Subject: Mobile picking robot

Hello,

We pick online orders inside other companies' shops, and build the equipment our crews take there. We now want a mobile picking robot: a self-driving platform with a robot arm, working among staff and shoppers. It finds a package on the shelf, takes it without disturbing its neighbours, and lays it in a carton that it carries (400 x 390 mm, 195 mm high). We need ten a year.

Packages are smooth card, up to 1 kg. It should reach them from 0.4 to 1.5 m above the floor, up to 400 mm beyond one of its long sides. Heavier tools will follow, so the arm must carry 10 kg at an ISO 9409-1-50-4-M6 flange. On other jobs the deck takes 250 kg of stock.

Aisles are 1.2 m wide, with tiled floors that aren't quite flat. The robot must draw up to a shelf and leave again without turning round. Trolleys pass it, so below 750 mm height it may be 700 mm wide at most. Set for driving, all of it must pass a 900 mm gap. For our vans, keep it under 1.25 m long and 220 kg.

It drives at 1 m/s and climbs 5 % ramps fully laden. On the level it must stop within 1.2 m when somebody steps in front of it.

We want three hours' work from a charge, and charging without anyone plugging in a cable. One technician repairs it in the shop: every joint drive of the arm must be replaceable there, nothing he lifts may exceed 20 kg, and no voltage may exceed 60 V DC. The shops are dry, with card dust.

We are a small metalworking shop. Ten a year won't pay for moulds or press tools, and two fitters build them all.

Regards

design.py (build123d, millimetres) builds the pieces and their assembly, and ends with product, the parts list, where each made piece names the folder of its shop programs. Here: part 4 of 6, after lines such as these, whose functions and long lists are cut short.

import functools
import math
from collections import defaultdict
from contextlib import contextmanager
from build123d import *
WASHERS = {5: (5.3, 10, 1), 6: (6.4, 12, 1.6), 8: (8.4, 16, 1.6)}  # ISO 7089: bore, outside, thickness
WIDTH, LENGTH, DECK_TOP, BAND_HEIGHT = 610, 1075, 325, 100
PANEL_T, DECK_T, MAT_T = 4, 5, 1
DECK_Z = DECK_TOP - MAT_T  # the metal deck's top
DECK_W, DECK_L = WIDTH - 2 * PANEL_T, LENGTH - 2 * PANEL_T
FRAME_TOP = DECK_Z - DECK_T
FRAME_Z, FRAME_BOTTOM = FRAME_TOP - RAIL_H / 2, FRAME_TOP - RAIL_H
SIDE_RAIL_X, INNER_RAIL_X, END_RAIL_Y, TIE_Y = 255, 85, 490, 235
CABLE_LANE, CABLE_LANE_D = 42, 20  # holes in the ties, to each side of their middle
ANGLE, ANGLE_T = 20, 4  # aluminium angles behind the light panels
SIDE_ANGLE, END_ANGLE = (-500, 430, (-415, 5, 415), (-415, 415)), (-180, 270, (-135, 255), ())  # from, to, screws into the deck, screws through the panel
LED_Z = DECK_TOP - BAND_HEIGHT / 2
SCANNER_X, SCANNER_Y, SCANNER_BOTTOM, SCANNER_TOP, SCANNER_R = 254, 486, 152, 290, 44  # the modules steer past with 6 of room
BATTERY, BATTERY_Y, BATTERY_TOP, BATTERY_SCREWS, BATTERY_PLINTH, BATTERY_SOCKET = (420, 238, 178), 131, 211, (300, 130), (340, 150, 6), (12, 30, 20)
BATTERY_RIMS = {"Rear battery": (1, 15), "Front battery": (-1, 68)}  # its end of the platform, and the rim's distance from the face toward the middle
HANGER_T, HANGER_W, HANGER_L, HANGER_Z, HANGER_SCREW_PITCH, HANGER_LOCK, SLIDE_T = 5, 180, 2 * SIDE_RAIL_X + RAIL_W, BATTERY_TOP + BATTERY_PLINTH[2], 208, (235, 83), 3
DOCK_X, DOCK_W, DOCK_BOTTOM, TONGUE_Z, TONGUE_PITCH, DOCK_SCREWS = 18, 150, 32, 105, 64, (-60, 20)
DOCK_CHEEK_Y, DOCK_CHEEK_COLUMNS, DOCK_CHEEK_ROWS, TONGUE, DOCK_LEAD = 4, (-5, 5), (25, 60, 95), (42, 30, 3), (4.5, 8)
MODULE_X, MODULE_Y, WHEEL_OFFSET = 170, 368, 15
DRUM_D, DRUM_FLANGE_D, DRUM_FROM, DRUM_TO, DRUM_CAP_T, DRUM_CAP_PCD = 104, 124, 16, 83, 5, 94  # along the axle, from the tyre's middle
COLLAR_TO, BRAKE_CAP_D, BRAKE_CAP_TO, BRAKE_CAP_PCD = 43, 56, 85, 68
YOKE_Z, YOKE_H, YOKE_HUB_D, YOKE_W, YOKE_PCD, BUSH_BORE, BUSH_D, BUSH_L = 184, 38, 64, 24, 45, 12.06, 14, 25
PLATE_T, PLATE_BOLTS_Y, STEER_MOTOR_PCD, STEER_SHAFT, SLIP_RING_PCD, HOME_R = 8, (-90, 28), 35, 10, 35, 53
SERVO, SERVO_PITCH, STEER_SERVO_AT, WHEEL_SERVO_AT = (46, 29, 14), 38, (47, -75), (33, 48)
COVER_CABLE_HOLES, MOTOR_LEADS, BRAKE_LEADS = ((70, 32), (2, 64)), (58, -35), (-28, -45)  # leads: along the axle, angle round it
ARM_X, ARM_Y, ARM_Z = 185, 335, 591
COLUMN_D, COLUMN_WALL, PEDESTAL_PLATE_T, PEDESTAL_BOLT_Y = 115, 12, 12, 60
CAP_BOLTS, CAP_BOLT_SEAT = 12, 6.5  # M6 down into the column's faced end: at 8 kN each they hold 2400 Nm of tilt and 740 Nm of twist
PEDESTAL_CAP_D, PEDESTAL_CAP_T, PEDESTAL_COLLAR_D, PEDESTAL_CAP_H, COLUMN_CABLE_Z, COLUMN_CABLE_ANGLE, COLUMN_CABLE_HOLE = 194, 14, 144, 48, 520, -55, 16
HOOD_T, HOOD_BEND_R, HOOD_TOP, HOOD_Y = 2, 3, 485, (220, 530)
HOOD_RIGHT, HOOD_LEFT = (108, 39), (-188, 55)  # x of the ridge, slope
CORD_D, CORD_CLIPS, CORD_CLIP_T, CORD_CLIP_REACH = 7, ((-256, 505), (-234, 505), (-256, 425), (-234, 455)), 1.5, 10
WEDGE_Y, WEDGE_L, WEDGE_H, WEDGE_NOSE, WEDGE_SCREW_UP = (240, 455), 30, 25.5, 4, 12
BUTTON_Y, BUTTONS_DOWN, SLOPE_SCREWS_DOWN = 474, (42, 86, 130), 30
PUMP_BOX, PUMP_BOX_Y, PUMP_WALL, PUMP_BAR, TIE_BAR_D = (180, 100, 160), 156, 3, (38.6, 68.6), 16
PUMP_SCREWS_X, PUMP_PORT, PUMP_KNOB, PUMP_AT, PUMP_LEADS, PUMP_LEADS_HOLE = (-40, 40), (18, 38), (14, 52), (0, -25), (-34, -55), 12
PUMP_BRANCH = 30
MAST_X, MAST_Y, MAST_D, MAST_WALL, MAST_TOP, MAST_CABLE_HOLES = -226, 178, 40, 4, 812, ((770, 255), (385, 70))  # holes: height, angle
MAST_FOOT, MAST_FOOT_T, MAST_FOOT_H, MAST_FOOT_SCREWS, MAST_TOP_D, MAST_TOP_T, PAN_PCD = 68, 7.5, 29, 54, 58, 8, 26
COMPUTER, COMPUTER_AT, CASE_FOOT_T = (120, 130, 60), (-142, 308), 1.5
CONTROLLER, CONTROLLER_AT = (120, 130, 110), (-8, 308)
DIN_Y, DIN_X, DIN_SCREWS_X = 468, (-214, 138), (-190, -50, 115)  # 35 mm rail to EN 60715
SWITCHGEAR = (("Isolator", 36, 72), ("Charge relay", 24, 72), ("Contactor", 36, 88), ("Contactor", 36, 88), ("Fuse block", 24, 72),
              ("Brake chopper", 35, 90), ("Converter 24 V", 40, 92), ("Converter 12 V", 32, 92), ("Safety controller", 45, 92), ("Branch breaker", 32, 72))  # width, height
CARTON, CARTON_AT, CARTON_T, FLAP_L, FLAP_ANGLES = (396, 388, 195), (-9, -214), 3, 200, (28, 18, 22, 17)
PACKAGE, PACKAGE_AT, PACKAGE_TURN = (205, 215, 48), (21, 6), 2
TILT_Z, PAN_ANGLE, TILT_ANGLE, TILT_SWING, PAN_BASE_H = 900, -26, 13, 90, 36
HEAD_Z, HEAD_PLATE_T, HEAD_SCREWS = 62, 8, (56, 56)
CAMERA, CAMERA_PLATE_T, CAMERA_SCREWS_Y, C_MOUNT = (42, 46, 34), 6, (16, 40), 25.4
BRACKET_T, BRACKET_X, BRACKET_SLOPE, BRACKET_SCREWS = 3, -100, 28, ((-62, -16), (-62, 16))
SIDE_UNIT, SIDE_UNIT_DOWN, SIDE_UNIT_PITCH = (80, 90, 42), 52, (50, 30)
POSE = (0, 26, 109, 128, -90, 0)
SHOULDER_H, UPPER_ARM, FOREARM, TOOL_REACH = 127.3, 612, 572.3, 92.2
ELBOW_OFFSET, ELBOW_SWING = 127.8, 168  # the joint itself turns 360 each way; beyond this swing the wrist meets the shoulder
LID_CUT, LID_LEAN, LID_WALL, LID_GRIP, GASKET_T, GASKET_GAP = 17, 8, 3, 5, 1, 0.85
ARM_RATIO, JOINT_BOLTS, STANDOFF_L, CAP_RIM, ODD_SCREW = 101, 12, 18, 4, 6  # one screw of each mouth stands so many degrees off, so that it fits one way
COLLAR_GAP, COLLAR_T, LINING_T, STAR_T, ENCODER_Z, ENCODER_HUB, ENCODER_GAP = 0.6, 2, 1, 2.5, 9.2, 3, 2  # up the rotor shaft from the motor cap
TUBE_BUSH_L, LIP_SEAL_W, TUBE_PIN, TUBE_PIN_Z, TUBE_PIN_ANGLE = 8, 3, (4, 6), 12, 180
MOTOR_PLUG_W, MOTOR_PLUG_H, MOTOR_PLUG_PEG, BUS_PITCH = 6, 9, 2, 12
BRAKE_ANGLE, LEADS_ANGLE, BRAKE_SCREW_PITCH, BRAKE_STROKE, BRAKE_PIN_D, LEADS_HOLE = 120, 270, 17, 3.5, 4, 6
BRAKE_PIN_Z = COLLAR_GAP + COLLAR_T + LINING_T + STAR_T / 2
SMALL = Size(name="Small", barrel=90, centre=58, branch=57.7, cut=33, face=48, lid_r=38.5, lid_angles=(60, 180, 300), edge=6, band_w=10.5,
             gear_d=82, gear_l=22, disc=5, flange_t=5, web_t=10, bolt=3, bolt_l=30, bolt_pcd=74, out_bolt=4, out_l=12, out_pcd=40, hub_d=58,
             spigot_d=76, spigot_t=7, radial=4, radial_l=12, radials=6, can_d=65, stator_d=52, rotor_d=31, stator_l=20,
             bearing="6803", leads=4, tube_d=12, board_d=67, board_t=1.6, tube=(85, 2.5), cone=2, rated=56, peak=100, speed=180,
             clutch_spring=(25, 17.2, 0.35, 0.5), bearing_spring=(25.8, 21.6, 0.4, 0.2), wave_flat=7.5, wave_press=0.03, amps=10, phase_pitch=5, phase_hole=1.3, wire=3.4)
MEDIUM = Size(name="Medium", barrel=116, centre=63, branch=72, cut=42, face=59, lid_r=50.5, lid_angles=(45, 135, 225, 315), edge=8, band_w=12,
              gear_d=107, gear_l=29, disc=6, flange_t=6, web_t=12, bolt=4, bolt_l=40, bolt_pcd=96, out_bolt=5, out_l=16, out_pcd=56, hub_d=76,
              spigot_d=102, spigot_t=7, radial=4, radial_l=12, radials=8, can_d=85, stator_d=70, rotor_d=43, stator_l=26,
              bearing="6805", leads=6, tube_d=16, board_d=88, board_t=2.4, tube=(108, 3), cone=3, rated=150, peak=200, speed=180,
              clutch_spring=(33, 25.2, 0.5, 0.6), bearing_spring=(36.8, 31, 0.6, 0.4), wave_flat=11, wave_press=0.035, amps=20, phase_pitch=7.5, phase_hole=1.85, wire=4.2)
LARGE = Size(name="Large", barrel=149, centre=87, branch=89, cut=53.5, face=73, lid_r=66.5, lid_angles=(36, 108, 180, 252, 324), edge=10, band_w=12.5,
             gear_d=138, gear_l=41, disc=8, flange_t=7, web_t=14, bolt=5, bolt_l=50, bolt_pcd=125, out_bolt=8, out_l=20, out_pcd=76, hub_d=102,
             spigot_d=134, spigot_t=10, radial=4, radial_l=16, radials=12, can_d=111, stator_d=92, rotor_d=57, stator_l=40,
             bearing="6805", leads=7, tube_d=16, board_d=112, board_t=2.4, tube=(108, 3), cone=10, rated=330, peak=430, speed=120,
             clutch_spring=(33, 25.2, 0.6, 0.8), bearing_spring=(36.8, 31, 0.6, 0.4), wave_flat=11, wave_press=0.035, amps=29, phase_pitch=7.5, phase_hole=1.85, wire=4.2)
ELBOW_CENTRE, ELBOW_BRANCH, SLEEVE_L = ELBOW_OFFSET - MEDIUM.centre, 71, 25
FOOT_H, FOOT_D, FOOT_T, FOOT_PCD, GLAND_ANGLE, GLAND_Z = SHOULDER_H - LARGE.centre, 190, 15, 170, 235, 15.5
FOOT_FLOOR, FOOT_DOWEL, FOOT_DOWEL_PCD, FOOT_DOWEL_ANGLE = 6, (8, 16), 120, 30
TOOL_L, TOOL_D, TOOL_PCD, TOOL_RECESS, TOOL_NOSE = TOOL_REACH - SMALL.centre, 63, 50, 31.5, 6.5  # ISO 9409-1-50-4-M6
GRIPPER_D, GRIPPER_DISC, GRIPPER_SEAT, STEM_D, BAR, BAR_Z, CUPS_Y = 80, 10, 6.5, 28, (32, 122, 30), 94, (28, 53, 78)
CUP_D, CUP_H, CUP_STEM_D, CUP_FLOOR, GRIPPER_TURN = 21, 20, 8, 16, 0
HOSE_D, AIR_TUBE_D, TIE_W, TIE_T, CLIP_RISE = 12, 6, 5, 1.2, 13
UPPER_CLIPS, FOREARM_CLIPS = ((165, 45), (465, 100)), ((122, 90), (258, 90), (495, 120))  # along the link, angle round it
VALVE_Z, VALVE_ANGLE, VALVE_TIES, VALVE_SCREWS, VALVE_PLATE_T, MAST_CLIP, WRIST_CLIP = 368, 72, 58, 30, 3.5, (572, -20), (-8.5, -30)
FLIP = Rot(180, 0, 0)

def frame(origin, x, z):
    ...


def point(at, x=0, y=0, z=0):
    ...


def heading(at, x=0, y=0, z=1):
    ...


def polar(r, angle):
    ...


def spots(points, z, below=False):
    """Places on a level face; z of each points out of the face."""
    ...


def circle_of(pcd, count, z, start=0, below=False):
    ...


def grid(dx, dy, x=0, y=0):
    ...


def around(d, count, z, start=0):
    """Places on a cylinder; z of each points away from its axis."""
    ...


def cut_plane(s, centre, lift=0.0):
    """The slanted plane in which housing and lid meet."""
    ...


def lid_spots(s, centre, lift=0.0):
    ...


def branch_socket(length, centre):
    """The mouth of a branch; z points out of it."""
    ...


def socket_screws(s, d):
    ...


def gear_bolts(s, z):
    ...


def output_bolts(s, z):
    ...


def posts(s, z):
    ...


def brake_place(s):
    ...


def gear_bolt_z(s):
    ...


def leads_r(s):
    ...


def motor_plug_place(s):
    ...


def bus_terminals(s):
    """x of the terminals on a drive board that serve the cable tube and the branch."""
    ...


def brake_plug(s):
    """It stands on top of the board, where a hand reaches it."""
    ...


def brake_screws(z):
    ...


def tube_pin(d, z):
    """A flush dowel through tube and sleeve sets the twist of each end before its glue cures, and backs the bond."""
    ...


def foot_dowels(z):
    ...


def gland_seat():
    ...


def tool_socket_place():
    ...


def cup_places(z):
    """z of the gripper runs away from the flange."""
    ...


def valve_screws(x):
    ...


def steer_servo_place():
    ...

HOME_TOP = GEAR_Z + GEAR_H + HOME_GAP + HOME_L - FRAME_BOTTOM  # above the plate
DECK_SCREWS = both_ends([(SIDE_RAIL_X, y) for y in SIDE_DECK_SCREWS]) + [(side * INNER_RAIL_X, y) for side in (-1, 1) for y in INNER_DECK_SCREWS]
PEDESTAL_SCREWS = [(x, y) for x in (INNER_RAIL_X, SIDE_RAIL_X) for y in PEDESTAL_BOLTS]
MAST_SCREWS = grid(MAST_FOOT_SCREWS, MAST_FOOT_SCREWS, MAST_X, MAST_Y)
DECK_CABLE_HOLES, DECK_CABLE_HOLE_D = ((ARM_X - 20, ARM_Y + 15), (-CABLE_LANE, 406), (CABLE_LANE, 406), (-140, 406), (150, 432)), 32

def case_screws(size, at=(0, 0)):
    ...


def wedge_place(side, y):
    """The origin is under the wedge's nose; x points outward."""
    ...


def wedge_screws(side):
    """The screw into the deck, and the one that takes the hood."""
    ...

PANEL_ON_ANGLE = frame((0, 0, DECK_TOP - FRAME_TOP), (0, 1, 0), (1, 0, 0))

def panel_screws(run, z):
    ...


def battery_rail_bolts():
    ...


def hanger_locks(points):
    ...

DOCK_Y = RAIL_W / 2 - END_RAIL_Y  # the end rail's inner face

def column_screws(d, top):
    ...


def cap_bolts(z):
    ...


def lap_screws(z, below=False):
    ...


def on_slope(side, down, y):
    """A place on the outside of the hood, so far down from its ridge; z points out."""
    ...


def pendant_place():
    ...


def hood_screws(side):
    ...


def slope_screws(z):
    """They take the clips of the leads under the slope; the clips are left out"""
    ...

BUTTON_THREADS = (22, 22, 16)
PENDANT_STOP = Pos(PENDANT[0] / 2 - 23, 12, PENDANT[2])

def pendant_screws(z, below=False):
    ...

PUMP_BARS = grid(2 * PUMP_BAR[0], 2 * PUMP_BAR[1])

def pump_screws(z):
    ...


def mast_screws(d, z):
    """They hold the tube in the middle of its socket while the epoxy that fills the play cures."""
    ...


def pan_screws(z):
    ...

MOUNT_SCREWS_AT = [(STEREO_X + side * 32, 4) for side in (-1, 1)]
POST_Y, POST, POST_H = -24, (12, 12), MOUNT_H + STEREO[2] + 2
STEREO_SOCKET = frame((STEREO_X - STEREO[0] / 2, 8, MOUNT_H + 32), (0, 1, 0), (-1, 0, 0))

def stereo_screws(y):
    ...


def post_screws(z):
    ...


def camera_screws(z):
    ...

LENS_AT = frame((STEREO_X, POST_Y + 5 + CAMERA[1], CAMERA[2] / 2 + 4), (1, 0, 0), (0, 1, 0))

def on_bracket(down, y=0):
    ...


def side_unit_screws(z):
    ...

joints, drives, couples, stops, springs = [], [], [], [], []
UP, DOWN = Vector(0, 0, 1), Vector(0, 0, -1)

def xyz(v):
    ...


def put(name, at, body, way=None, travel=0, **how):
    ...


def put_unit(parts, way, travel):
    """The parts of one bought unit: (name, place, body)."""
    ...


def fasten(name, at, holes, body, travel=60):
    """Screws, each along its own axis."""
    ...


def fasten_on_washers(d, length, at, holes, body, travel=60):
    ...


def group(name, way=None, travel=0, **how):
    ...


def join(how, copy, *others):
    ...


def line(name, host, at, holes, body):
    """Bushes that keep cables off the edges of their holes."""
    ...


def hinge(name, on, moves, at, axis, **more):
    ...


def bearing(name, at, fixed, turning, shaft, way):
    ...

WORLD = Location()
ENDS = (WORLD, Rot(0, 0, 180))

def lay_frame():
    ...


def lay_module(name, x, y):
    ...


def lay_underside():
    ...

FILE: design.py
def lay_deck():
    deck = put("Deck", Pos(0, 0, FRAME_TOP), "frame", UP, 60)
    fasten("Sunk screw M5x12", WORLD, spots(DECK_SCREWS, DECK_Z), "frame")
    line("Deck bush", deck, WORLD, spots(DECK_CABLE_HOLES, DECK_Z), "frame")
    edges = [(kind, run, end * at) for end in ENDS for kind, run, at in (("Side", SIDE_ANGLE, Pos(DECK_W / 2, 0, FRAME_TOP)), ("End", END_ANGLE, Pos(0, -DECK_L / 2, FRAME_TOP) * Rot(0, 0, -90)))]
    angles = []
    for kind, run, at in edges:
        angles.append(put(f"{kind} angle", at, "frame", heading(at, 1, 0, 0), 40))
        fasten("Cap screw M4x8", at, spots([(-ANGLE / 2 - 2, y) for y in run[2]], -ANGLE_T, True), "frame", 30)
    for (kind, run, at), angle in zip(edges, angles):  # each panel is on structural tape, and comes off with its angle
        join("glue", put(f"{kind} light panel", at * PANEL_ON_ANGLE, "frame", heading(at, 1, 0, 0), 30), angle)
        fasten("Button screw M4x8", at * PANEL_ON_ANGLE, panel_screws(run, PANEL_T), "frame", 20)
    join("glue", put("Deck mat", Pos(0, 0, DECK_Z), "frame", UP, 30), deck)


PUMP = Pos(0, PUMP_BOX_Y, DECK_Z + PUMP_BOX[2] / 2)
PUMP_ENDS = [PUMP * frame((side * PUMP_BOX[0] / 2, 0, 0), (0, side, 0), (side, 0, 0)) for side in (-1, 1)]
PUMP_OUTLET = PUMP_ENDS[0] * Pos(-PUMP_PORT[0], PUMP_PORT[1], PUMP_WALL)


def panel_mount(name, at, d, wall):
    """A part that goes through a wall, and its nut behind."""
    put(name, at, "frame", heading(at), 90)
    put(f"Ring nut M{d}", at * Pos(0, 0, -wall - 4), "frame", -heading(at), 75)


def lay_pump_box():
    (left, right), way = PUMP_ENDS, Vector(1, 0, 0)
    with group("pump box", UP, 40):
        line("Pump lead bush", put("Pump end plate", left, "frame"), left, spots([PUMP_LEADS], PUMP_WALL), "frame")
        put("Vacuum pump", left, "frame", way, 40)
        fasten("Button screw M4x12", left, pump_screws(PUMP_WALL), "frame")
        panel_mount("Vacuum port", PUMP_OUTLET, 16, PUMP_WALL)
        for x, y in PUMP_BARS:
            put("Pump tie bar", right * Pos(x, y, -PUMP_BOX[0]), "frame", way, 40)
            fasten("Button screw M4x12", left, [Pos(-x, y, PUMP_WALL)], "frame")
        with group("pump case", way, 200):
            case = put("Pump case", PUMP, "frame")
            join("press", case, *fasten("Clinch nut M5", PUMP, spots([(x, 0) for x in PUMP_SCREWS_X], PUMP_WALL - PUMP_BOX[2] / 2), "frame", 10))
        with group("pump cover", way, 50):
            put("Pump vent plate", right, "frame")
            panel_mount("Vacuum regulator", right * Pos(*PUMP_KNOB, PUMP_WALL), 16, PUMP_WALL)
        fasten("Button screw M4x12", right, spots(PUMP_BARS, PUMP_WALL), "frame")
    fasten("Cap screw M5x10", WORLD, spots([(x, PUMP_BOX_Y) for x in PUMP_SCREWS_X], FRAME_TOP, True), "frame", 30)


def lay_batteries():
    for name, (end, _) in BATTERY_RIMS.items():
        bay, hanger = Pos(0, end * BATTERY_Y, FRAME_BOTTOM), Pos(0, end * BATTERY_Y, HANGER_Z)
        for turn in ENDS:
            put("Battery rail", bay * turn, "frame", DOWN, 60)
            fasten_on_washers(5, 10, bay * turn, battery_rail_bolts(), "frame", 30)
        with group(name.lower(), Vector(1, 0, 0), 600):
            put(name, Pos(0, end * BATTERY_Y, BATTERY_TOP), "frame")
            put("Battery hanger", hanger, "frame", UP, 30)
            fasten("Sunk screw M5x16", hanger, spots(grid(*BATTERY_SCREWS), HANGER_T), "frame")
        fasten("Cap screw M4x8", bay, hanger_locks([(HANGER_LOCK[0], side * HANGER_LOCK[1]) for side in (-1, 1)]), "frame", 30)


GEAR_X = [DIN_X[0] + 6 + sum(w for _, w, _ in SWITCHGEAR[:k]) + SWITCHGEAR[k][1] / 2 for k in range(len(SWITCHGEAR))]
PEDESTAL = Pos(ARM_X, ARM_Y, ARM_Z)


def lay_superstructure():
    with group("pedestal", UP, 40):
        plate = put("Pedestal plate", Pos(ARM_X, ARM_Y, DECK_Z), "frame")
        join("weld", put("Pedestal column", Pos(ARM_X, ARM_Y, DECK_Z + PEDESTAL_PLATE_T), "frame", UP, 40), plate)
    fasten("Cap screw M8x30", WORLD, spots(PEDESTAL_SCREWS, DECK_Z + PEDESTAL_PLATE_T), "frame")
    for name, size, at in (("Computer", COMPUTER, COMPUTER_AT), ("Arm controller", CONTROLLER, CONTROLLER_AT)):
        put(name, Pos(*at, DECK_Z), "frame", UP, 40)
        fasten("Cap screw M4x6", WORLD, spots(case_screws(size, at), DECK_Z + CASE_FOOT_T), "frame")
    hat = put("DIN rail", Pos(0, DIN_Y, DECK_Z), "frame", UP, 30)
    fasten("Cap screw M4x6", WORLD, spots([(x, DIN_Y) for x in DIN_SCREWS_X], DECK_Z + 1), "frame")
    for (name, _, _), x in zip(SWITCHGEAR, GEAR_X):
        join("snap", put(name, Pos(x, DIN_Y, DECK_Z), "frame", UP, 30), hat)
    for side, name in ((1, "Long hood wedge"), (-1, "Short hood wedge")):
        for y in WEDGE_Y:
            put(name, wedge_place(side, y), "frame", UP, 30)
            fasten("Cap screw M4x30", wedge_place(side, y), wedge_screws(side)[:1], "frame")
    for x, y in CORD_CLIPS:
        put("Cord clip", Pos(x, y, DECK_Z), "frame", UP, 30)
    fasten("Cap screw M4x6", WORLD, spots(CORD_CLIPS, DECK_Z + CORD_CLIP_T), "frame")
    with group("hood slope", UP, 280):
        join("press", put("Hood slope", WORLD, "frame"), *fasten("Clinch nut M4", WORLD, lap_screws(HOOD_TOP - 2 * HOOD_T, True) + slope_screws(-HOOD_T), "frame", 10))
        fasten("Button screw M4x6", WORLD, slope_screws(0), "frame", 12)
        for name, down, d in zip(("Stop button", "Key switch", "Start button"), BUTTONS_DOWN, BUTTON_THREADS):
            panel_mount(name, on_slope(1, down, BUTTON_Y), d, HOOD_T)
    fasten("Button screw M4x8", WORLD, hood_screws(1), "frame", 12)
    with group("hood", UP, 170):
        put("Hood", WORLD, "frame")
        at = pendant_place()
        join("glue", *put_unit([("Touch panel", at, "frame"), ("Touch panel screen", at, "frame")], heading(at), 40))  # bonded by the panel's maker
        fasten("Touch panel stop", at, [PENDANT_STOP], "frame", 40)
        fasten("Cap screw M4x10", at, pendant_screws(-HOOD_T, True), "frame", 30)
    fasten("Button screw M4x8", WORLD, hood_screws(-1), "frame", 12)
    fasten("Button screw M4x6", WORLD, lap_screws(HOOD_TOP), "frame", 12)
    put("Pedestal cap", PEDESTAL, "frame", UP, 60)
    fasten("Cap screw M6x20", PEDESTAL, cap_bolts(-CAP_BOLT_SEAT), "frame")
    fasten("Sunk screw M6x25", PEDESTAL, column_screws(PEDESTAL_COLLAR_D - 0.6, -PEDESTAL_CAP_T), "frame", 40)
    line("Column bush", "Pedestal column-1", Pos(ARM_X, ARM_Y, 0), around(COLUMN_D, 1, COLUMN_CABLE_Z, COLUMN_CABLE_ANGLE), "frame")


MAST = Pos(MAST_X, MAST_Y, DECK_Z)
PAN = Pos(MAST_X, MAST_Y, TILT_Z) * Rot(0, 0, PAN_ANGLE)
TILT = PAN * Rot(TILT_ANGLE, 0, 0)
HEAD = TILT * Pos(0, 0, HEAD_Z + HEAD_PLATE_T)
CAMERA_AT = HEAD * Pos(0, 0, POST_H + CAMERA_PLATE_T)


def lay_head():
    top, up = Pos(MAST_X, MAST_Y, MAST_TOP - MAST_TOP_T), heading(HEAD)
    with group("mast", UP, 40):
        foot = put("Mast foot", MAST, "frame")
        mast = join("glue", put("Mast", MAST * Pos(0, 0, MAST_FOOT_T), "frame", UP, 40), foot)
        fasten("Sunk screw M4x10", MAST, mast_screws(MAST_D + 12 - 0.8, MAST_FOOT_T + 11), "frame", 20)
    fasten("Cap screw M4x12", WORLD, spots(MAST_SCREWS, DECK_Z + MAST_FOOT_T), "frame", 20)
    with group("head", UP, 40):
        base, body, yoke = put_unit([("Pan base", top * Pos(0, 0, MAST_TOP_T), "frame"), ("Pan body", PAN, "pan"), ("Tilt yoke", TILT, "tilt")], None, 0)
        join("glue", put("Mast top", top, "frame", DOWN, 30), mast)
        fasten("Cap screw M3x16", top, pan_screws(0), "frame", 40)
        put("Head plate", TILT * Pos(0, 0, HEAD_Z), "tilt", up, 30)
        fasten("Sunk screw M4x16", HEAD, spots(grid(*HEAD_SCREWS), 0), "tilt")
        put("Camera mount", HEAD, "tilt", up, 30)
        fasten("Cap screw M4x12", HEAD, spots(MOUNT_SCREWS_AT, 6), "tilt")
        with group("side unit", up, 20):
            put("Side bracket", HEAD, "tilt")
            unit = HEAD * on_bracket(SIDE_UNIT_DOWN)
            put("Side unit", unit, "tilt", heading(unit), 30)
            fasten("Cap screw M4x10", unit, side_unit_screws(-BRACKET_T), "tilt")
        fasten("Cap screw M4x10", HEAD, spots(BRACKET_SCREWS, BRACKET_T), "tilt")
        put("Stereo camera", HEAD, "tilt", heading(HEAD, 0, 1, 0), 80)
        fasten("Stereo camera plug", HEAD, [STEREO_SOCKET], "tilt", 20)
        fasten("Cap screw M4x20", HEAD, stereo_screws(POST_Y - POST[1] / 2), "tilt")
        with group("colour camera", up, 30):
            put("Camera plate", HEAD * Pos(0, 0, POST_H), "tilt")
            put("Colour camera", CAMERA_AT, "tilt", up, 30)
            fasten("Lens", CAMERA_AT, [LENS_AT], "tilt", 20)
            fasten("Sunk screw M3x12", CAMERA_AT, camera_screws(-CAMERA_PLATE_T), "tilt")
        fasten("Tapping screw 2.9x13", CAMERA_AT, post_screws(0), "tilt")
    fasten("Sunk screw M4x10", top, mast_screws(MAST_D + 9 - 0.8, -9), "frame", 20)
    hinge("pan", "frame", "pan", PAN.position, UP, range=[-180 - PAN_ANGLE, 180 - PAN_ANGLE])
    hinge("tilt", "pan", "tilt", PAN.position, heading(PAN, 1, 0, 0), range=[-TILT_SWING - TILT_ANGLE, TILT_SWING - TILT_ANGLE])
    drives.extend([{"joint": "pan", "by": [base, body], "rated": 12, "peak": 24, "speed": 240, "brake": True}, {"joint": "tilt", "by": [body, yoke], "rated": 2, "peak": 4, "speed": 240, "brake": True}])


# the arm's links, each with x along the shoulder's axis and z along its length
SHOULDER = PEDESTAL * Rot(0, 0, POSE[0])
UPPER = SHOULDER * Pos(-LARGE.branch - LARGE.centre, 0, SHOULDER_H) * Rot(POSE[1], 0, 0)
FORE = UPPER * Pos(ELBOW_OFFSET, 0, UPPER_ARM) * Rot(POSE[2], 0, 0)
WRIST_1 = FORE * Pos(-SMALL.centre - SMALL.branch, 0, FOREARM) * Rot(POSE[3], 0, 0)
WRIST_2 = WRIST_1 * Pos(0, 0, SMALL.centre + SMALL.branch) * Rot(0, 0, POSE[4])
TOOL_SEAM = WRIST_2 * Rot(POSE[5], 0, 0) * frame((-SMALL.centre, 0, 0), (0, 0, -1), (1, 0, 0))
GRIPPER = TOOL_SEAM * Pos(0, 0, -TOOL_L) * FLIP * Rot(0, 0, GRIPPER_TURN - 90)
ELBOW = FORE * frame((-ELBOW_CENTRE, 0, 0), (0, 0, 1), (1, 0, 0))
HOUSINGS = {"base": SHOULDER * frame((0, 0, FOOT_H), (-1, 0, 0), (0, 0, 1)),
            "shoulder": UPPER * frame((LARGE.centre, 0, 0), (0, 0, 1), (-1, 0, 0)),
            "elbow": UPPER * frame((MEDIUM.centre, 0, UPPER_ARM), (0, 0, -1), (-1, 0, 0)),
            "wrist 1": FORE * frame((-SMALL.centre, 0, FOREARM), (0, 0, -1), (1, 0, 0)),
            "wrist 2": WRIST_1 * frame((0, 0, SMALL.centre), (1, 0, 0), (0, 0, -1)),
            "wrist 3": WRIST_2 * frame((-SMALL.centre, 0, 0), (0, 0, -1), (1, 0, 0))}
# joint: size, the body of its housing, the body of its output
ARM = {"base": (LARGE, "shoulder", "frame"), "shoulder": (LARGE, "upper arm", "shoulder"), "elbow": (MEDIUM, "upper arm", "forearm"),
       "wrist 1": (SMALL, "forearm", "wrist 1"), "wrist 2": (SMALL, "wrist 1", "wrist 2"), "wrist 3": (SMALL, "wrist 2", "tool")}
BRANCHES = {name: at * branch_socket(ARM[name][0].branch, ARM[name][0].centre) for name, at in HOUSINGS.items()}
ELBOW_SOCKETS = (ELBOW * FLIP, ELBOW * branch_socket(ELBOW_BRANCH, ELBOW_CENTRE))


def lay_lid(s, at, centre, body):
    put(f"{s.name} lid gasket", at * cut_plane(s, centre).location, body, heading(at), 40)
    put(f"{s.name} lid", at * Pos(0, 0, centre), body, heading(at), 60)
    fasten("Cap screw M3x12", at, lid_spots(s, centre, LID_GRIP), body)


def lay_joint(name, output):
    """One arm joint, complete; output is the mouth that its flange goes into."""
    (s, body, driven), at, rotor = ARM[name], HOUSINGS[name], f"{name} rotor"
    up, far, part = heading(at), s.centre + s.barrel, lambda what: f"{s.name} {what}"
    fine, star, top, plug_at = "Small" if s is SMALL else "Large", f"{name} star", at * Pos(0, 0, s.cap_top), at * motor_plug_place(s)
    housing = put(part("housing"), at, body)
    with group(f"{name} drive", -up, far + 60):
        can = put(part("motor can"), at, body)
        stator = join("glue", put(part("stator"), at, body, up, 60), can)
        with group(f"{name} shaft", up, 120):
            shaft = put(part("rotor shaft"), at, rotor)
            magnets = join("glue", put(part("rotor"), at, rotor, up, 90), shaft)
            outers = [bearing(s.bearing, at * Pos(0, 0, z), body, rotor, shaft, up * side) for z, side in ((s.floor_z - 1 - s.bearing_w, -1), (s.cap_z, 1))]
        join("press", can, outers[0])
        put(f"{fine} bearing spring", at * Pos(0, 0, s.cap_z + s.bearing_w), body, up, 30)  # it holds the rotor down harder than the wave generator's thrust, 210 N (small: 60), lifts it
        join("glue", put(part("motor cap"), at, body, up, 40), put(part("motor plug"), plug_at, body, up, 30))
        _, flex, wave = put_unit([(part("circular spline"), at, body), (part("flexspline"), output, driven), (part("wave generator"), at, rotor)], -up, 70)
        join("press", wave, shaft, put(f"{fine} lip seal", at * Pos(0, 0, s.wave_z - LIP_SEAL_W), rotor, -up, 50))  # on the bench, between the hub and the shaft's bare end
        fasten("Standoff M3x18", at, posts(s, s.cap_top), body)
        join("press", shaft, put(f"{fine} tube bush", at * Pos(0, 0, s.shaft_top - TUBE_BUSH_L), rotor, up, 30))
        collar = join("glue", put(f"{fine} clutch collar", top, rotor, up, 30), shaft)
        join("glue", put(f"{fine} clutch lining", top * Pos(0, 0, COLLAR_GAP + COLLAR_T), rotor, up, 30), collar)
        wheel = put(f"{fine} brake star", at * Pos(0, 0, s.star_z), star, up, 30)
        spring = put(part("clutch spring"), at * Pos(0, 0, s.star_z + STAR_T), rotor, up, 30)
        put(f"Clutch shim {s.shaft_d}", at * Pos(0, 0, s.shim_z), rotor, up, 30)
        join("snap", put(f"Circlip {s.shaft_d}", at * Pos(0, 0, s.clip_z), rotor, up, 30), shaft)
        join("glue", shaft, put(f"{fine} motor encoder ring", top * Pos(0, 0, ENCODER_Z), rotor, up, 30))
        latch = put_unit([("Brake solenoid", at * brake_place(s), body), ("Brake pin", at * brake_place(s), f"{name} brake")], up, 30)
        fasten("Cap screw M2.5x8", at * brake_place(s), brake_screws(1.5), body)
    fasten(f"Cap screw M{s.bolt}x{s.bolt_l}", at, gear_bolts(s, gear_bolt_z(s)), body, 80)
    with group(f"{name} output", -up, far):
        flange = put(part("output flange"), output, driven)
        tube = join("glue", put(part("cable tube"), output, driven, up, 30), flange)
    fasten(f"Cap screw M{s.out_bolt}x{s.out_l}", output, output_bolts(s, 0), driven)
    join("press", put(f"{fine} output encoder ring", output * Pos(0, 0, s.board_z - ENCODER_GAP), driven, up, 60), tube)  # it pulls off, and frees the output flange
    join("glue", tube, *fasten(f"{fine} edge bush", output, [FLIP, Pos(0, 0, s.tube_l)], driven, 30))
    with group(f"{name} board", up, 60):
        join("solder", put(part("drive board"), at * Pos(0, 0, s.board_z), body), put(f"{fine} motor socket", plug_at, body, -up, 20))
    fasten("Cap screw M3x8", at, posts(s, s.board_z + s.board_t), body)
    lay_lid(s, at, s.centre, body)
    join("press", put(part("seam seal"), at, body, -up, 30), housing)  # stretched onto its seat
    put(part("slide ring"), at, body, -up, 30)
    carried = name in ("base", "shoulder")  # these two housings turn on their own outputs
    axis, turned = (UP if name == "base" else heading(WRIST_1) if name == "wrist 2" else heading(WRIST_2 if name == "wrist 3" else UPPER, 1, 0, 0)), POSE[list(ARM).index(name)]
    swing = ELBOW_SWING if name == "elbow" else 360  # the arm's own range; while the gripper's hoses are fitted, the controller's joint limits are set to half a turn each way
    hinge(name, *((driven, body) if carried else (body, driven)), at.position, axis, range=[-swing - turned, swing - turned])
    hinge(rotor, body, rotor, at.position, axis)
    hinge(f"{name} clutch", rotor, star, at.position, axis, holds_by=[spring, wheel])
    joints.append({"name": f"{name} brake", "type": "slide", "on": body, "moves": f"{name} brake", "at": xyz(point(at * brake_place(s), z=BRAKE_PIN_Z)),
                   "axis": xyz(heading(at * brake_place(s), -1, 0, 0)), "range": [0, BRAKE_STROKE], "holds_by": latch})  # the coil holds it back, its own spring holds it out
    stops.extend({"joint": f"{name} brake", "at": end, "between": latch} for end in (0, BRAKE_STROKE))
    couples.append({"follows": rotor, "drive": name, "ratio": ARM_RATIO if carried else -ARM_RATIO, "between": [wave, flex], "unit": True})
    drives.append({"joint": name, "by": [stator, magnets], "rated": s.rated, "peak": s.peak, "speed": s.speed, "brake": True})


def close_socket(s, at, body, host, ring="flat ring"):
    """The radial screws of a mouth, and the rubber ring that is stretched over them."""
    fasten(f"Sunk screw M{s.radial}x{s.radial_l}", at, socket_screws(s, s.band_d - 0.6), body, 25)
    join("press", put(f"{s.name} {ring}", at, body, in_place="opened"), host)  # it stays closed: it is stretched over the link, and grips by its tension


def lay_tube(name, body, ends):
    """ends: (size, mouth) at the root and at the tip."""
    (s, root), way = ends[0], heading(ends[0][1])
    with group(name.lower(), way, 40):
        tube = put(name, root * Pos(0, 0, s.cone), body)
        for (size, at), side in zip(ends, (-1, 1)):
            end = join("glue", put(f"{size.name} tube end", at, body, way * side, 50), tube)
            join("press", *fasten("Dowel 4x6", at, [tube_pin(size.tube[0] - 2 * TUBE_PIN[1], size.cone + TUBE_PIN_Z)], body, 20), tube, end)
    return tube


def lay_clip(name, at, body, host, tie):
    clip = put(name, at, body, heading(at, 1, 0, 0), 30)
    join("tie", put(tie, at, body, in_place="tied"), clip, host)


def along_link(link, z, angle):
    return link * Pos(0, 0, z) * Rot(0, 0, angle)


VALVES = along_link(FORE, VALVE_Z, VALVE_ANGLE)
MAST_CLIP_AT = along_link(Pos(MAST_X, MAST_Y, 0), *MAST_CLIP)
WRIST_CLIP_AT = along_link(TOOL_SEAM, *WRIST_CLIP)
CUP_STEMS = [GRIPPER * at for at in cup_places(BAR_Z)]

def lay_arm():
    mouth = PEDESTAL * Pos(0, 0, FOOT_H)
    join("press", "Pedestal cap-1", *[put("Dowel 8x16", PEDESTAL * at, "frame", UP, 40) for at in foot_dowels(FOOT_FLOOR - FOOT_DOWEL[1])])
    with group("arm foot", UP, 40):
        foot = put("Arm foot", PEDESTAL, "frame")
        fasten("Cable gland", PEDESTAL, [gland_seat()], "frame")
    fasten_on_washers(8, 30, PEDESTAL, circle_of(FOOT_PCD, 4, FOOT_T), "frame")
    with group("base joint", UP, 40):
        lay_joint("base", mouth)
    close_socket(LARGE, mouth, "frame", foot, "foot ring")
    with group("shoulder joint", heading(BRANCHES["base"]), 40):
        lay_joint("shoulder", BRANCHES["base"])
    close_socket(LARGE, BRANCHES["base"], "shoulder", "Large housing-1")
    upper = lay_tube("Upper arm tube", "upper arm", ((LARGE, BRANCHES["shoulder"]), (MEDIUM, BRANCHES["elbow"])))
    close_socket(LARGE, BRANCHES["shoulder"], "upper arm", "Large housing-2", "collar ring")
    with group("elbow joint", heading(UPPER), 40):
        lay_joint("elbow", ELBOW_SOCKETS[0])
    close_socket(MEDIUM, BRANCHES["elbow"], "upper arm", "Medium housing-1", "collar ring")
    with group("elbow housing", heading(ELBOW), 40):
        elbow = put("Elbow housing", ELBOW, "forearm")
        lay_lid(MEDIUM, ELBOW, ELBOW_CENTRE, "forearm")
    close_socket(MEDIUM, ELBOW_SOCKETS[0], "forearm", elbow)
    fore = lay_tube("Forearm tube", "forearm", ((SMALL, ELBOW_SOCKETS[1]), (SMALL, BRANCHES["wrist 1"])))
    close_socket(SMALL, ELBOW_SOCKETS[1], "forearm", elbow, "collar ring")
    for k, (name, output) in enumerate((("wrist 1", BRANCHES["wrist 2"]), ("wrist 2", BRANCHES["wrist 3"]), ("wrist 3", TOOL_SEAM))):
        with group(f"{name} joint", -heading(BRANCHES[name]), 40):
            lay_joint(name, output)
        close_socket(SMALL, BRANCHES[name], ARM[name][1], f"Small housing-{k + 1}", "flat ring" if k else "collar ring")
    with group("tool flange", -heading(TOOL_SEAM), 30):
        flange = put("Tool flange", TOOL_SEAM, "tool")
        fasten("Tool socket", TOOL_SEAM, [tool_socket_place()], "tool")
    close_socket(SMALL, TOOL_SEAM, "tool", flange, "tool ring")
    ahead = heading(GRIPPER)
    join("press", put("Dowel 6x12", GRIPPER * Pos(0, -TOOL_PCD / 2, -6), "tool", ahead, 30), flange)
    gripper = put("Gripper body", GRIPPER, "tool", ahead, 30)
    for name, z in (("Washer M6", GRIPPER_SEAT), ("Cap screw M6x16", GRIPPER_SEAT + WASHERS[6][2])):
        for at in circle_of(TOOL_PCD, 4, z, 45):
            put(name, GRIPPER * at, "tool", path=[xyz(ahead * 60), xyz(heading(GRIPPER, math.copysign(60, at.position.X), 0, 0))])
    for at in CUP_STEMS:
        stem = join("glue", put("Cup stem", at, "tool", -ahead, 30), gripper)
        fasten("Push-in fitting", at, [Pos(0, 0, 12)], "tool", 8)
        join("press", put("Suction cup", at * Pos(0, 0, -CUP_FLOOR), "tool", ahead, 40), stem)  # pushed over the barb
    lay_clip("Mast hose clip", MAST_CLIP_AT, "frame", "Mast-1", "Mast tie")
    for clip in UPPER_CLIPS:
        lay_clip("Upper arm hose clip", along_link(UPPER, *clip), "upper arm", upper, "Upper arm tie")
    for clip in FOREARM_CLIPS:
        lay_clip("Forearm hose clip", along_link(FORE, *clip), "forearm", fore, "Forearm tie")
    lay_clip("Wrist hose clip", WRIST_CLIP_AT, "tool", "Small tool ring-1", "Wrist tie")
    saddle, rise = put("Valve saddle", VALVES, "forearm", heading(VALVES, 1, 0, 0), 30), SMALL.tube[0] / 2 + 10
    for z in (-VALVE_TIES / 2, VALVE_TIES / 2):
        join("tie", put("Forearm tie", VALVES * Pos(0, 0, z), "forearm", in_place="tied"), saddle, fore)
    put("Valve block", VALVES * Pos(rise, 0, 0), "forearm", heading(VALVES, 1, 0, 0), 30)
    fasten("Tapping screw 2.9x9.5", VALVES, valve_screws(rise + VALVE_PLATE_T), "forearm")


PACKAGE_PLACE = GRIPPER * Pos(PACKAGE_AT[0], PACKAGE_AT[1], BAR_Z + CUP_FLOOR + CUP_H) * Rot(0, 0, PACKAGE_TURN)

lay_frame()
MODULES = {name: lay_module(name, i * MODULE_X, j * MODULE_Y) for name, i, j in (("front left", -1, -1), ("front right", 1, -1), ("rear left", -1, 1), ("rear right", 1, 1))}
lay_underside()
lay_deck()
lay_pump_box()
lay_batteries()
lay_head()
lay_superstructure()
lay_arm()
join("rests", put("Carton", Pos(*CARTON_AT, DECK_TOP), "frame", Vector(0, -1, 0), 450), "Deck mat-1")
put("Package", PACKAGE_PLACE, "tool", Vector(0, -1, 0), 250)


# ================================================================ cables and hoses
# Supply rails
#   48 V, 80 A   two battery packs in parallel; isolator with the main fuse, and a 10 A fuse for each converter
#   48 V, 15 A   charging, from the dock's tongues through the charge relay, whose diode leaves them dead off the charger
#   48 V, 80 A   drive rail behind two contactors in series, with the braking chopper; fuse block: arm controller 40 A, each wheel module 10 A
#   24 V, 15 A   converter on the 48 V rail; all of it goes through the branch breaker, whose six channels limit their current and trip singly:
#          2 A     safety controller, with contactor coils, scanners and safe torque off
#          5 A     computer, with pump and light band
#          1 A     the arm controller's logic
#          2 A     logic of the eight servo drives and the home sensors, over the fuse block and 2 A tracks of the slip rings
#          2 A     the four wheel brakes, 1.8 A: through the third poles of both contactors, then the fuse block and a 2 A track
#          3 A     pan-tilt unit, through the second poles of both contactors
#   12 V,  5 A   converter on the 48 V rail: touch panel, both cameras, projector
# Motor currents, rated and peak: large joint 22 and 29 A, medium 15 and 20 A, small 5.5 and 10 A, wheel 2.5 and 7 A, steering 2 and 4 A
# Each power stage and motor plug bears its motor's peak. The arm draws 350 W in usual work, and 36 A with shoulder and elbow both at rated torque
# and full speed; its controller plans within 40 A. The whole chain, out to wrist 3, is 4 mm2 on ring lugs and 50 A terminals,
# so the 40 A fuse protects all of it; beyond the elbow the wire has a thin ETFE wall, for the wrist's 9 mm bushes.
# Drivers, inputs and the cables that reach them
#   arm motor, brake solenoid, both encoders   the joint's drive board, by the motor plug and the brake lead; the encoder chips lie over their rings
#   drive boards                               arm controller, by the base cable and the chain of 48 V, return and RS-485 through the hollow joints;
#                                              the bus has three-pole plugs, each with a TVS array, where brake and tool have two poles
#   release valve                              12 V output of the wrist 3 board, by the tool socket and the valve lead
#   steering motor and encoder, home sensor    servo drive on the module plate, by the module cable: 48 V, 24 V, brake supply, CAN and safe torque off
#   wheel motor, brake and encoder             servo drive in the module cover, by the slip ring
#   stop buttons, key, start button            safety controller, in two channels: it asks the drives to slow down, and after 0.5 s, whatever they do, takes
#                                              their torque off and opens both contactors. That cuts arm, wheels, steering, head and the wheel brakes'
#                                              supply, so every brake sets; the 24 V logic stays up and keeps the steering's zero
#   scanners                                   safety controller: every trip starts the same timed cut. The field reaches 1.2 m ahead: 0.63 m at 1 m/s until
#                                              the brakes bite, 0.37 m on them, 0.2 m to spare. Its gateway passes the scans to the computer
#   arm inside the deck's sides                safe output of the arm controller to the safety controller; without it wheels and steering get no torque
#   pan-tilt unit                              contactor 2 and the computer's CAN, by one lead inside the mast
#   cameras, projector                         computer, by three leads inside the mast
#   pump and vacuum switch, light band         switched outputs and an input of the computer, which is fanless; the charge relay likewise
# A cable of several cores is drawn as one, and ends on the face of its unit without its plug
cables = []
BLACK, RED, GREY, WHITE, GREEN, BLUE, CLEAR = "black rubber", "#c0281e plastic", "#8a8d90 plastic", "white plastic", "#a5d86e plastic", "#3f9be0 plastic", "#d9dcea plastic"
LANE_Z, LOOM_Z = FRAME_Z, DECK_Z + 130
MODULE_CABLE, POWER_CABLE, SIGNAL_CABLE, THIN_LEAD = 7, 6, 4, 2.5
LEFT_LANE = CABLE_LANE - MODULE_X  # beside the counterweight


def run(body, at, *points):
    return [(body, point(at, *p)) for p in points]


def fixed(*points):
    return run("frame", WORLD, *points)


def slack(d, finish, stations):
    """A cable that hangs in a smooth curve through (body, point)."""
    ways = [(b[1] - a[1]).normalized() for a, b in zip(stations, stations[1:])]
    through = [(body, p, (a + b).normalized()) for (body, p), a, b in zip(stations, ways[:1] + ways, ways + ways[-1:])]
    cables.append({"d": d, "finish": finish, "through": [[body, xyz(p), xyz(way)] for body, p, way in through]})


def dressed(d, finish, stations):
    """A cable that is laid straight from corner to corner, with bends of three diameters."""
    legs = [b[1] - a[1] for a, b in zip(stations, stations[1:])]
    ways = [leg.normalized() for leg in legs]
    needs = [0, *(3.2 * d * math.tan(math.radians(min(a.get_angle(b), 150) / 2)) + 0.5 for a, b in zip(ways, ways[1:])), 0]
    shares = [min(1, 0.98 * leg.length / (a + b + 1e-9)) for leg, a, b in zip(legs, needs, needs[1:])]
    through = [(*stations[0], ways[0])]
    for k, (body, corner) in enumerate(stations[1:-1]):
        back = needs[k + 1] * min(shares[k], shares[k + 1])
        through += [(body, corner - ways[k] * back, ways[k]), (body, corner + ways[k + 1] * back, ways[k + 1])]
    through.append((*stations[-1], ways[-1]))
    cables.append({"d": d, "finish": finish, "through": [[body, xyz(p), xyz(way)] for body, p, way in through]})


def through_clip(body, at, d, x=0, y=0, way=1):
    return run(body, at, *[(d / 2 + CLIP_RISE + x, y, way * z) for z in (-22, 0, 22)])


def through_cord_clip(x, y):
    return [(x + CORD_CLIP_REACH, y + dy, DECK_Z + CORD_CLIP_T + CORD_D / 2) for dy in (18, 0, -18)]


def lay_hoses():
    valves = VALVES * Pos(SMALL.tube[0] / 2 + 10, 0, 0)
    upper, fore = ([through_clip(body, along_link(link, *clip), s.tube[0]) for clip in clips]
                   for body, link, s, clips in (("upper arm", UPPER, LARGE, UPPER_CLIPS), ("forearm", FORE, SMALL, FOREARM_CLIPS)))
    slack(HOSE_D, BLUE, run("frame", PUMP_OUTLET, (0, 0, 3), (0, 0, 25)) + fixed((-168, 170, 470), (-193, 167, 520)) + through_clip("frame", MAST_CLIP_AT, MAST_D)
          + fixed((-183, 170, 634), (-145, 180, 662), (-69, 200, 666), (69, 222, 663)) + run("shoulder", WORLD, (165, 232, 666), (214, 240, 700), (190, 243, 760))
          + run("upper arm", WORLD, (115, 290, 815), (66, 316, 848)) + upper[0] + run("upper arm", WORLD, (32, 256, 1030)) + upper[1]
          + run("upper arm", WORLD, (0, 150, 1262), (12, 105, 1334), (58, 58, 1358)) + run("forearm", WORLD, (113, 8, 1327), (134, -26, 1262)) + fore[0] + fore[1][:2]
          + run("forearm", valves, (10, 13, -74), (12, 13, -62)))
    loops = (run("forearm", valves, (16, 34, -20), (16, 60, -20)) + run("forearm", WORLD, (-16, -222, 1082), (-86, -218, 1064), (-125, -222, 1013)) + run("tool", WORLD, (-125, -235, 939), (-92, -255, 877), (-48, -276, 836)),
             run("forearm", valves, (16, 34, 16), (16, 60, 16)) + run("forearm", WORLD, (-32, -250, 1058), (-95, -245, 1035), (-125, -245, 983)) + run("tool", WORLD, (-112, -255, 923), (-76, -270, 870), (-42, -286, 832)),
             run("forearm", valves, (12, -13, 66), (12, -13, 80)) + fore[2] + run("wrist 1", WORLD, (66, -336, 924), (0, -305, 922), (-62, -275, 922)) + run("tool", WORLD, (-94, -274, 895), (-76, -286, 856), (-44, -294, 824)))
    for k, (loop, stem) in enumerate(zip(loops, CUP_STEMS)):
        clip = through_clip("tool", WRIST_CLIP_AT, SMALL.barrel, *polar(3.4, 120 * k), -1)
        slack(AIR_TUBE_D, CLEAR, loop + clip + run("tool", stem, (0, 0, 42), (0, 0, 19)))
        if k == 2:
            beside = [(body, p + Vector(0, -5, 0)) for body, p in loop[5:]]
            slack(SIGNAL_CABLE, GREY, run("forearm", valves, (12, 13, 38), (14, 13, 70)) + run("forearm", along_link(FORE, *FOREARM_CLIPS[2]), (60, 0, -22), (60, 0, 22)) + beside
                  + run("tool", TOOL_SEAM * tool_socket_place(), (-14, -14, 34), (0, 0, 24), (0, 0, 4)))
    dressed(8, CLEAR, run("frame", PUMP_ENDS[0], (0, PUMP_AT[1] + 46, -40), (0, PUMP_PORT[1] + 14, -70), (-PUMP_PORT[0], PUMP_PORT[1] + 14, -120), (-PUMP_PORT[0], PUMP_PORT[1], -105), (-PUMP_PORT[0], PUMP_PORT[1], -67)))
    dressed(AIR_TUBE_D, CLEAR, run("frame", PUMP_OUTLET, (5, 0, -PUMP_BRANCH), (42, 0, -PUMP_BRANCH), (42, 6, -PUMP_BRANCH - 45)) + run("frame", PUMP_ENDS[1], (*PUMP_KNOB, -60), (*PUMP_KNOB, -14)))


def lay_arm_wires():
    def pole(core):
        """y of the 48 V, return and RS-485 leads at a board's terminals."""
        return (-1, 1, 2.4)[core] * BUS_PITCH / 2

    def lead_end(s, side, core):
        """The power leads end on their lugs, the RS-485 lead in its plug."""
        return bus_terminals(s)[side] + (4, 4, 0)[core], pole(core), s.board_z + s.board_t + 4

    def along_axis(name, core):
        """From the board down the cable tube to the mouth of the output."""
        (s, body, driven), at = ARM[name], HOUSINGS[name]
        top, (x, y) = s.board_z + s.board_t, polar(0.62 * s.wire, 270 - 120 * core)
        return run(body, at, lead_end(s, 0, core), (bus_terminals(s)[0] / 2, y, top + 10), (x, y, top + 8), (x, y, top - 8)) + run(driven, at, (x, y, -s.spigot_l - 4))

    def through_branch(name, core):
        """From the board to the mouth of the branch."""
        s, body, _ = ARM[name]
        top, gap = s.board_z + s.board_t, (s.can_d / 2 + s.branch - s.spigot_l) / 2
        return run(body, HOUSINGS[name], lead_end(s, 1, core), (gap, pole(core), top), (gap + 2, (s.wire + 0.2) * (core - 1), s.centre + 6))

    for core, finish in enumerate((RED, BLACK, GREY)):
        thick, thin = (s.wire if core < 2 else THIN_LEAD for s in (LARGE, SMALL))
        (x, y), lane = polar(0.62 * LARGE.wire, 270 - 120 * core), (LARGE.wire + 0.2) * core
        gland = PEDESTAL * gland_seat()
        dressed(thick, finish, along_axis("base", core) + run("frame", gland, (x, y, -62), (x, y, -4)))
        dressed(thick, finish, through_branch("base", core) + along_axis("shoulder", core)[::-1])
        dressed(thick, finish, through_branch("shoulder", core) + run("upper arm", UPPER, (0, lane, 140), (0, lane, UPPER_ARM - 110)) + through_branch("elbow", core)[::-1])
        dressed(thin, finish, along_axis("elbow", core) + run("forearm", FORE, (0, lane, 10), (0, lane, FOREARM - 100)) + through_branch("wrist 1", core)[::-1])
        for near, far in (("wrist 1", "wrist 2"), ("wrist 2", "wrist 3")):
            dressed(thin, finish, along_axis(near, core) + through_branch(far, core)[::-1])
    dressed(3, GREY, along_axis("wrist 3", 0) + run("tool", TOOL_SEAM * tool_socket_place(), (0, 0, -30), (0, 0, -8)))
    for name, (s, body, _) in ARM.items():
        (x, y), edge, top = polar(leads_r(s), LEADS_ANGLE), polar(s.board_d / 2 + 2, BRAKE_ANGLE - 10), s.board_z + s.board_t
        dressed(s.leads, BLACK, run(body, HOUSINGS[name], (x, y, s.stator_z + s.stator_l), (x, y, s.cap_top)))
        dressed(1.5, RED, run(body, HOUSINGS[name] * brake_place(s), (6, 0, 7)) + run(body, HOUSINGS[name], (*edge, s.cap_top + 7), (*edge, top + 7), (*brake_plug(s), top + 7), (*brake_plug(s), top + 4)))


TERMINALS = dict(zip(("isolator", "charge", "contactor 1", "contactor 2", "fuses", "chopper", "24 V", "12 V", "safety", "breaker"), zip(GEAR_X, SWITCHGEAR)))


def terminal(name, k, side=-1):
    """The last two corners of a lead that comes down into a unit on the rail."""
    x, (_, width, height) = TERMINALS[name]
    at = (x - width / 2 + 6 + k % 4 * (width - 12) / 3, DIN_Y + side * (29 + 10 * (k // 4)))
    return fixed((*at, LOOM_Z - 8), (*at, DECK_Z + height - 18))


def socket_of(size, at, k, side):
    """The last two corners of a lead that is plugged into the front (-1) or back (1) of a case."""
    x, z = at[0] + 11 * (k % 8 - 3.5), DECK_Z + 16 + 22 * (k // 8)
    return fixed((x, at[1] + side * (size[1] / 2 + 16), z), (x, at[1] + side * size[1] / 2, z))


def computer(k, side=1):
    corners = socket_of(COMPUTER, COMPUTER_AT, k, side)
    return fixed((*tuple(corners[0][1])[:2], LOOM_Z - 20)) + corners if side > 0 else corners


def controller(k):
    corners = socket_of(CONTROLLER, CONTROLLER_AT, k, 1)
    return fixed((*tuple(corners[0][1])[:2], LOOM_Z)) + corners


def riser(hole, k):
    """Up from the frame through a hole in the deck."""
    x, y = (a + b for a, b in zip(DECK_CABLE_HOLES[hole], polar(8, 72 * k)))
    return fixed((x, y, LANE_Z), (x, y, LOOM_Z - (22 if x > HOOD_RIGHT[0] else 0)))


def lay_module_wires(k, name):
    _, floor, plate, axle = MODULES[name]
    x, y, fork, carrier = floor.position.X, floor.position.Y, f"{name} fork", f"{name} carrier"
    side, lane = math.copysign(1, x), point(plate * steer_servo_place()).X
    inner = side * (MODULE_X - CABLE_LANE)
    if x < 0 and y < 0:  # round the steering motor
        way = fixed((lane, -TIE_Y - 62, LANE_Z + 14), (lane, -TIE_Y - 105, LANE_Z + 14), (inner, -TIE_Y - 105, LANE_Z + 14), (inner, -TIE_Y - 50, LANE_Z + 4), (inner, MODULE_Y - 20, LANE_Z + 4))
        start = fixed((lane, -TIE_Y - 62, FRAME_BOTTOM + SERVO[2]))
    elif y < 0:
        way = fixed((lane, -TIE_Y - 55, LANE_Z + 4), (side * MODULE_X + math.copysign(CABLE_LANE, lane - x), -TIE_Y - 22, LANE_Z), (side * MODULE_X + math.copysign(CABLE_LANE, lane - x), MODULE_Y - 20, LANE_Z))
        start = fixed((lane, -TIE_Y - 62, FRAME_BOTTOM + SERVO[2]))
    else:
        way = fixed((lane, TIE_Y + 62, LANE_Z + 14), (inner, MODULE_Y, LANE_Z + 14))
        start = fixed((lane, TIE_Y + 55, FRAME_BOTTOM + SERVO[2]))
    dressed(MODULE_CABLE, BLACK, start + way + riser(3 if x < 0 else 4, k // 2) + terminal("fuses", 3 * (k % 2) + 4 * (k // 2)))
    top = PLATE_T + SERVO[2]
    dressed(SIGNAL_CABLE, BLACK, run("frame", plate, (STEER_SERVO_AT[0] - 9, -80, top), (STEER_SERVO_AT[0] - 9, -80, top + 28), (21, -76, top + 28)))
    dressed(SIGNAL_CABLE, GREY, run("frame", plate, (STEER_SERVO_AT[0] - 9, -64, top), (STEER_SERVO_AT[0] - 9, -64, top + 26), (0, 0, top + 26), (0, 0, PLATE_T + 22)))
    dressed(THIN_LEAD, BLACK, run("frame", plate, (STEER_SERVO_AT[0] + 10, -64, top), (STEER_SERVO_AT[0] + 10, -64, top + 10), (HOME_R, 0, top + 10), (HOME_R, 0, PLATE_T + HOME_TOP)))
    (mx, my), (sx, sy), (wx, wy) = *COVER_CABLE_HOLES, WHEEL_SERVO_AT
    dressed(3, GREY, run(fork, floor, (0, 0, FRAME_BOTTOM - 32), (0, 0, YOKE_Z - 6), (sx, sy, YOKE_Z - 6), (sx, sy, YOKE_Z + 10), (wx - 15, wy + 10, YOKE_Z + 10)))
    dressed(SIGNAL_CABLE, BLACK, run(fork, floor, (wx + 15, wy - 6, YOKE_Z + 11), (mx, my, YOKE_Z + 13), (mx, my, YOKE_Z - 36))
            + run(carrier, axle * around(DRUM_D, 1, *MOTOR_LEADS)[0], (0, 0, 8), (0, 0, -20)))
    dressed(3, BLACK, run(fork, floor, (wx - 15, wy - 8, YOKE_Z + 10), (-35, wy - 8, YOKE_Z + 10)) + run(carrier, axle * Pos(0, 0, -COLLAR_TO) * around(BRAKE_CAP_D, 1, *BRAKE_LEADS)[0], (0, 0, 28), (0, 0, -12)))


def lay_platform_wires():
    for k, (finish, dx) in enumerate(((RED, -3.2), (BLACK, 3.2))):
        for lane, middle, hole in ((-CABLE_LANE, BATTERY_Y, 1), (CABLE_LANE, -BATTERY_Y, 2)):
            x, y, z, over = 8 - (BATTERY[0] + BATTERY_SOCKET[0]) / 2, middle - 2 * dx, BATTERY_TOP - 14 - BATTERY_SOCKET[2] / 2, FRAME_BOTTOM - 14
            dressed(POWER_CABLE, finish, fixed((x, y, z), (x - 24, y, z), (x - 24, y, over), (lane + dx, y, over), (lane + dx, y + 20, LANE_Z + 3), (lane + dx, MODULE_Y, LANE_Z + 3))
                    + riser(hole, 2 - 2 * k) + terminal("isolator", 2 * hole + k - 2))
        x = DOCK_X + (2 * k - 1) * TONGUE_PITCH / 2
        dressed(SIGNAL_CABLE, finish, fixed((x, DOCK_Y + 11, TONGUE_Z + TONGUE[2]), (x, DOCK_Y + 11, TONGUE_Z + 10), (x, DOCK_Y + 45, TONGUE_Z + 10), (x, DOCK_Y + 45, LANE_Z - 4),
                                            (dx - CABLE_LANE, -TIE_Y - 50, LANE_Z - 4), (dx - CABLE_LANE, MODULE_Y, LANE_Z - 4)) + riser(1, 3 + k) + terminal("charge", 3 * k))
        dressed(SIGNAL_CABLE, finish, terminal("charge", 4 + 3 * k)[::-1] + terminal("isolator", 4 + k))
        for a, b in (("isolator", "contactor 1"), ("contactor 1", "contactor 2")):
            dressed(POWER_CABLE, finish, terminal(a, 2 + k, 1)[::-1] + terminal(b, k, 1))
        dressed(POWER_CABLE, finish, terminal("contactor 2", 2 + k, 1)[::-1] + terminal("fuses", 3 * k, 1))
        dressed(SIGNAL_CABLE, finish, terminal("contactor 2", 6 + k, 1)[::-1] + terminal("chopper", 5 + k, 1))
        dressed(POWER_CABLE, finish, terminal("fuses", 4 + 3 * k, 1)[::-1] + controller(8 + k))
        for n, name in enumerate(("24 V", "12 V")):
            dressed(THIN_LEAD, finish, terminal("isolator", 4 + 2 * n + k, 1)[::-1] + terminal(name, 4 + k, 1))
        dressed(THIN_LEAD, finish, terminal("12 V", k)[::-1] + computer(10 + k))
        dressed(SIGNAL_CABLE, finish, terminal("24 V", 2 + k, 1)[::-1] + terminal("breaker", 4 + k, 1))
        dressed(THIN_LEAD, finish, terminal("breaker", k)[::-1] + computer(8 + k))
        dressed(THIN_LEAD, finish, terminal("breaker", k, 1)[::-1] + terminal("safety", k, 1))
        dressed(THIN_LEAD, GREY, terminal("safety", 4 + k, 1)[::-1] + terminal(f"contactor {k + 1}", 5, 1))
        dressed(THIN_LEAD, finish, terminal("breaker", 2 + k)[::-1] + terminal("fuses", 5 + k))  # the modules' logic and home sensors; its return is the brakes' too
        dressed(THIN_LEAD, finish, terminal("breaker", 4 + k)[::-1] + controller(10 + k))
        dressed(THIN_LEAD, finish, terminal("breaker", 6 + k)[::-1] + terminal("contactor 1", k))  # the head's supply
        dressed(THIN_LEAD, finish, terminal("contactor 1", 2 + k)[::-1] + terminal("contactor 2", k))
    for start, end in ((("breaker", 2, 1), ("contactor 1", 4)), (("contactor 1", 6), ("contactor 2", 6)), (("contactor 2", 7), ("fuses", 2))):
        dressed(THIN_LEAD, RED, terminal(*start)[::-1] + terminal(*end))  # the wheel brakes' supply
    dressed(THIN_LEAD, GREEN, terminal("contactor 2", 4)[::-1] + computer(13))  # CAN to the head, over a through terminal
    dressed(SIGNAL_CABLE, GREEN, terminal("safety", 3)[::-1] + computer(15))  # scans and the state of the stop circuit
    dressed(SIGNAL_CABLE, GREEN, computer(14)[::-1] + controller(12))
    dressed(SIGNAL_CABLE, GREY, terminal("safety", 4)[::-1] + controller(15))
    dressed(THIN_LEAD, GREY, terminal("safety", 6, 1)[::-1] + terminal("fuses", 1, 1))  # safe torque off
    dressed(THIN_LEAD, GREEN, terminal("fuses", 1)[::-1] + computer(5))  # CAN
    dressed(THIN_LEAD, GREY, terminal("charge", 1, 1)[::-1] + computer(4))
    for k, down in enumerate(BUTTONS_DOWN):
        dressed(THIN_LEAD, GREY, run("frame", on_slope(1, down, BUTTON_Y), (0, -8, -28), (0, -40, -28)) + fixed((100, DIN_Y - 36, LOOM_Z - 25)) + terminal("safety", 5 + k))
    for k, (end, hole) in enumerate(zip(ENDS, (3, 4))):
        outer = -MODULE_X - CABLE_LANE
        along = lambda dx, dz: fixed((outer, -MODULE_Y - 40, LANE_Z + 8 + dz), (LEFT_LANE + dx, -MODULE_Y - 20, LANE_Z + 8 + dz), (LEFT_LANE + dx, -TIE_Y - 40, LANE_Z + dz), (LEFT_LANE + dx, MODULE_Y, LANE_Z + dz)) if k == 0 else []
        dressed(SIGNAL_CABLE, BLACK, run("frame", end, (28 - SCANNER_X, 28 - SCANNER_Y, SCANNER_TOP - 10), (48 - SCANNER_X, 48 - SCANNER_Y, SCANNER_TOP - 10))
                + along(0, -5.5) + riser(hole, 2) + terminal("safety", k))
        for n, corners in enumerate((((-SIDE_RAIL_X - 17, -400, LED_Z), (-SIDE_RAIL_X - 20, -416, LED_Z), (outer - 10, -416, LED_Z)),
                                     ((-166, -END_RAIL_Y - 17, LED_Z), (-192, -END_RAIL_Y - 18, LED_Z), (-192, -440, LED_Z)))):
            dressed(SIGNAL_CABLE, WHITE, run("frame", end, *corners) + along(9 * n - 4.5, -2.5) + riser(hole, 3 + n) + computer(2 * k + n))
    pump = run("frame", PUMP_ENDS[0], (-26, -40, -90), (-33, -57, -80), (-33, -57, 24))
    dressed(SIGNAL_CABLE, BLACK, pump + fixed((-114, 232, DECK_Z + 16)) + socket_of(COMPUTER, COMPUTER_AT, 6, -1)[1:])
    dressed(SIGNAL_CABLE, GREY, run("frame", PUMP_ENDS[1], (PUMP_KNOB[0], PUMP_KNOB[1] - 8, -20), (PUMP_KNOB[0], PUMP_KNOB[1] - 30, -20), (38, -10, -60), (38, -45, -90)) + run("frame", PUMP_ENDS[0], (-35, -53, -70), (-35, -53, 30))
            + fixed((-125, 232, DECK_Z + 16)) + socket_of(COMPUTER, COMPUTER_AT, 5, -1)[1:])
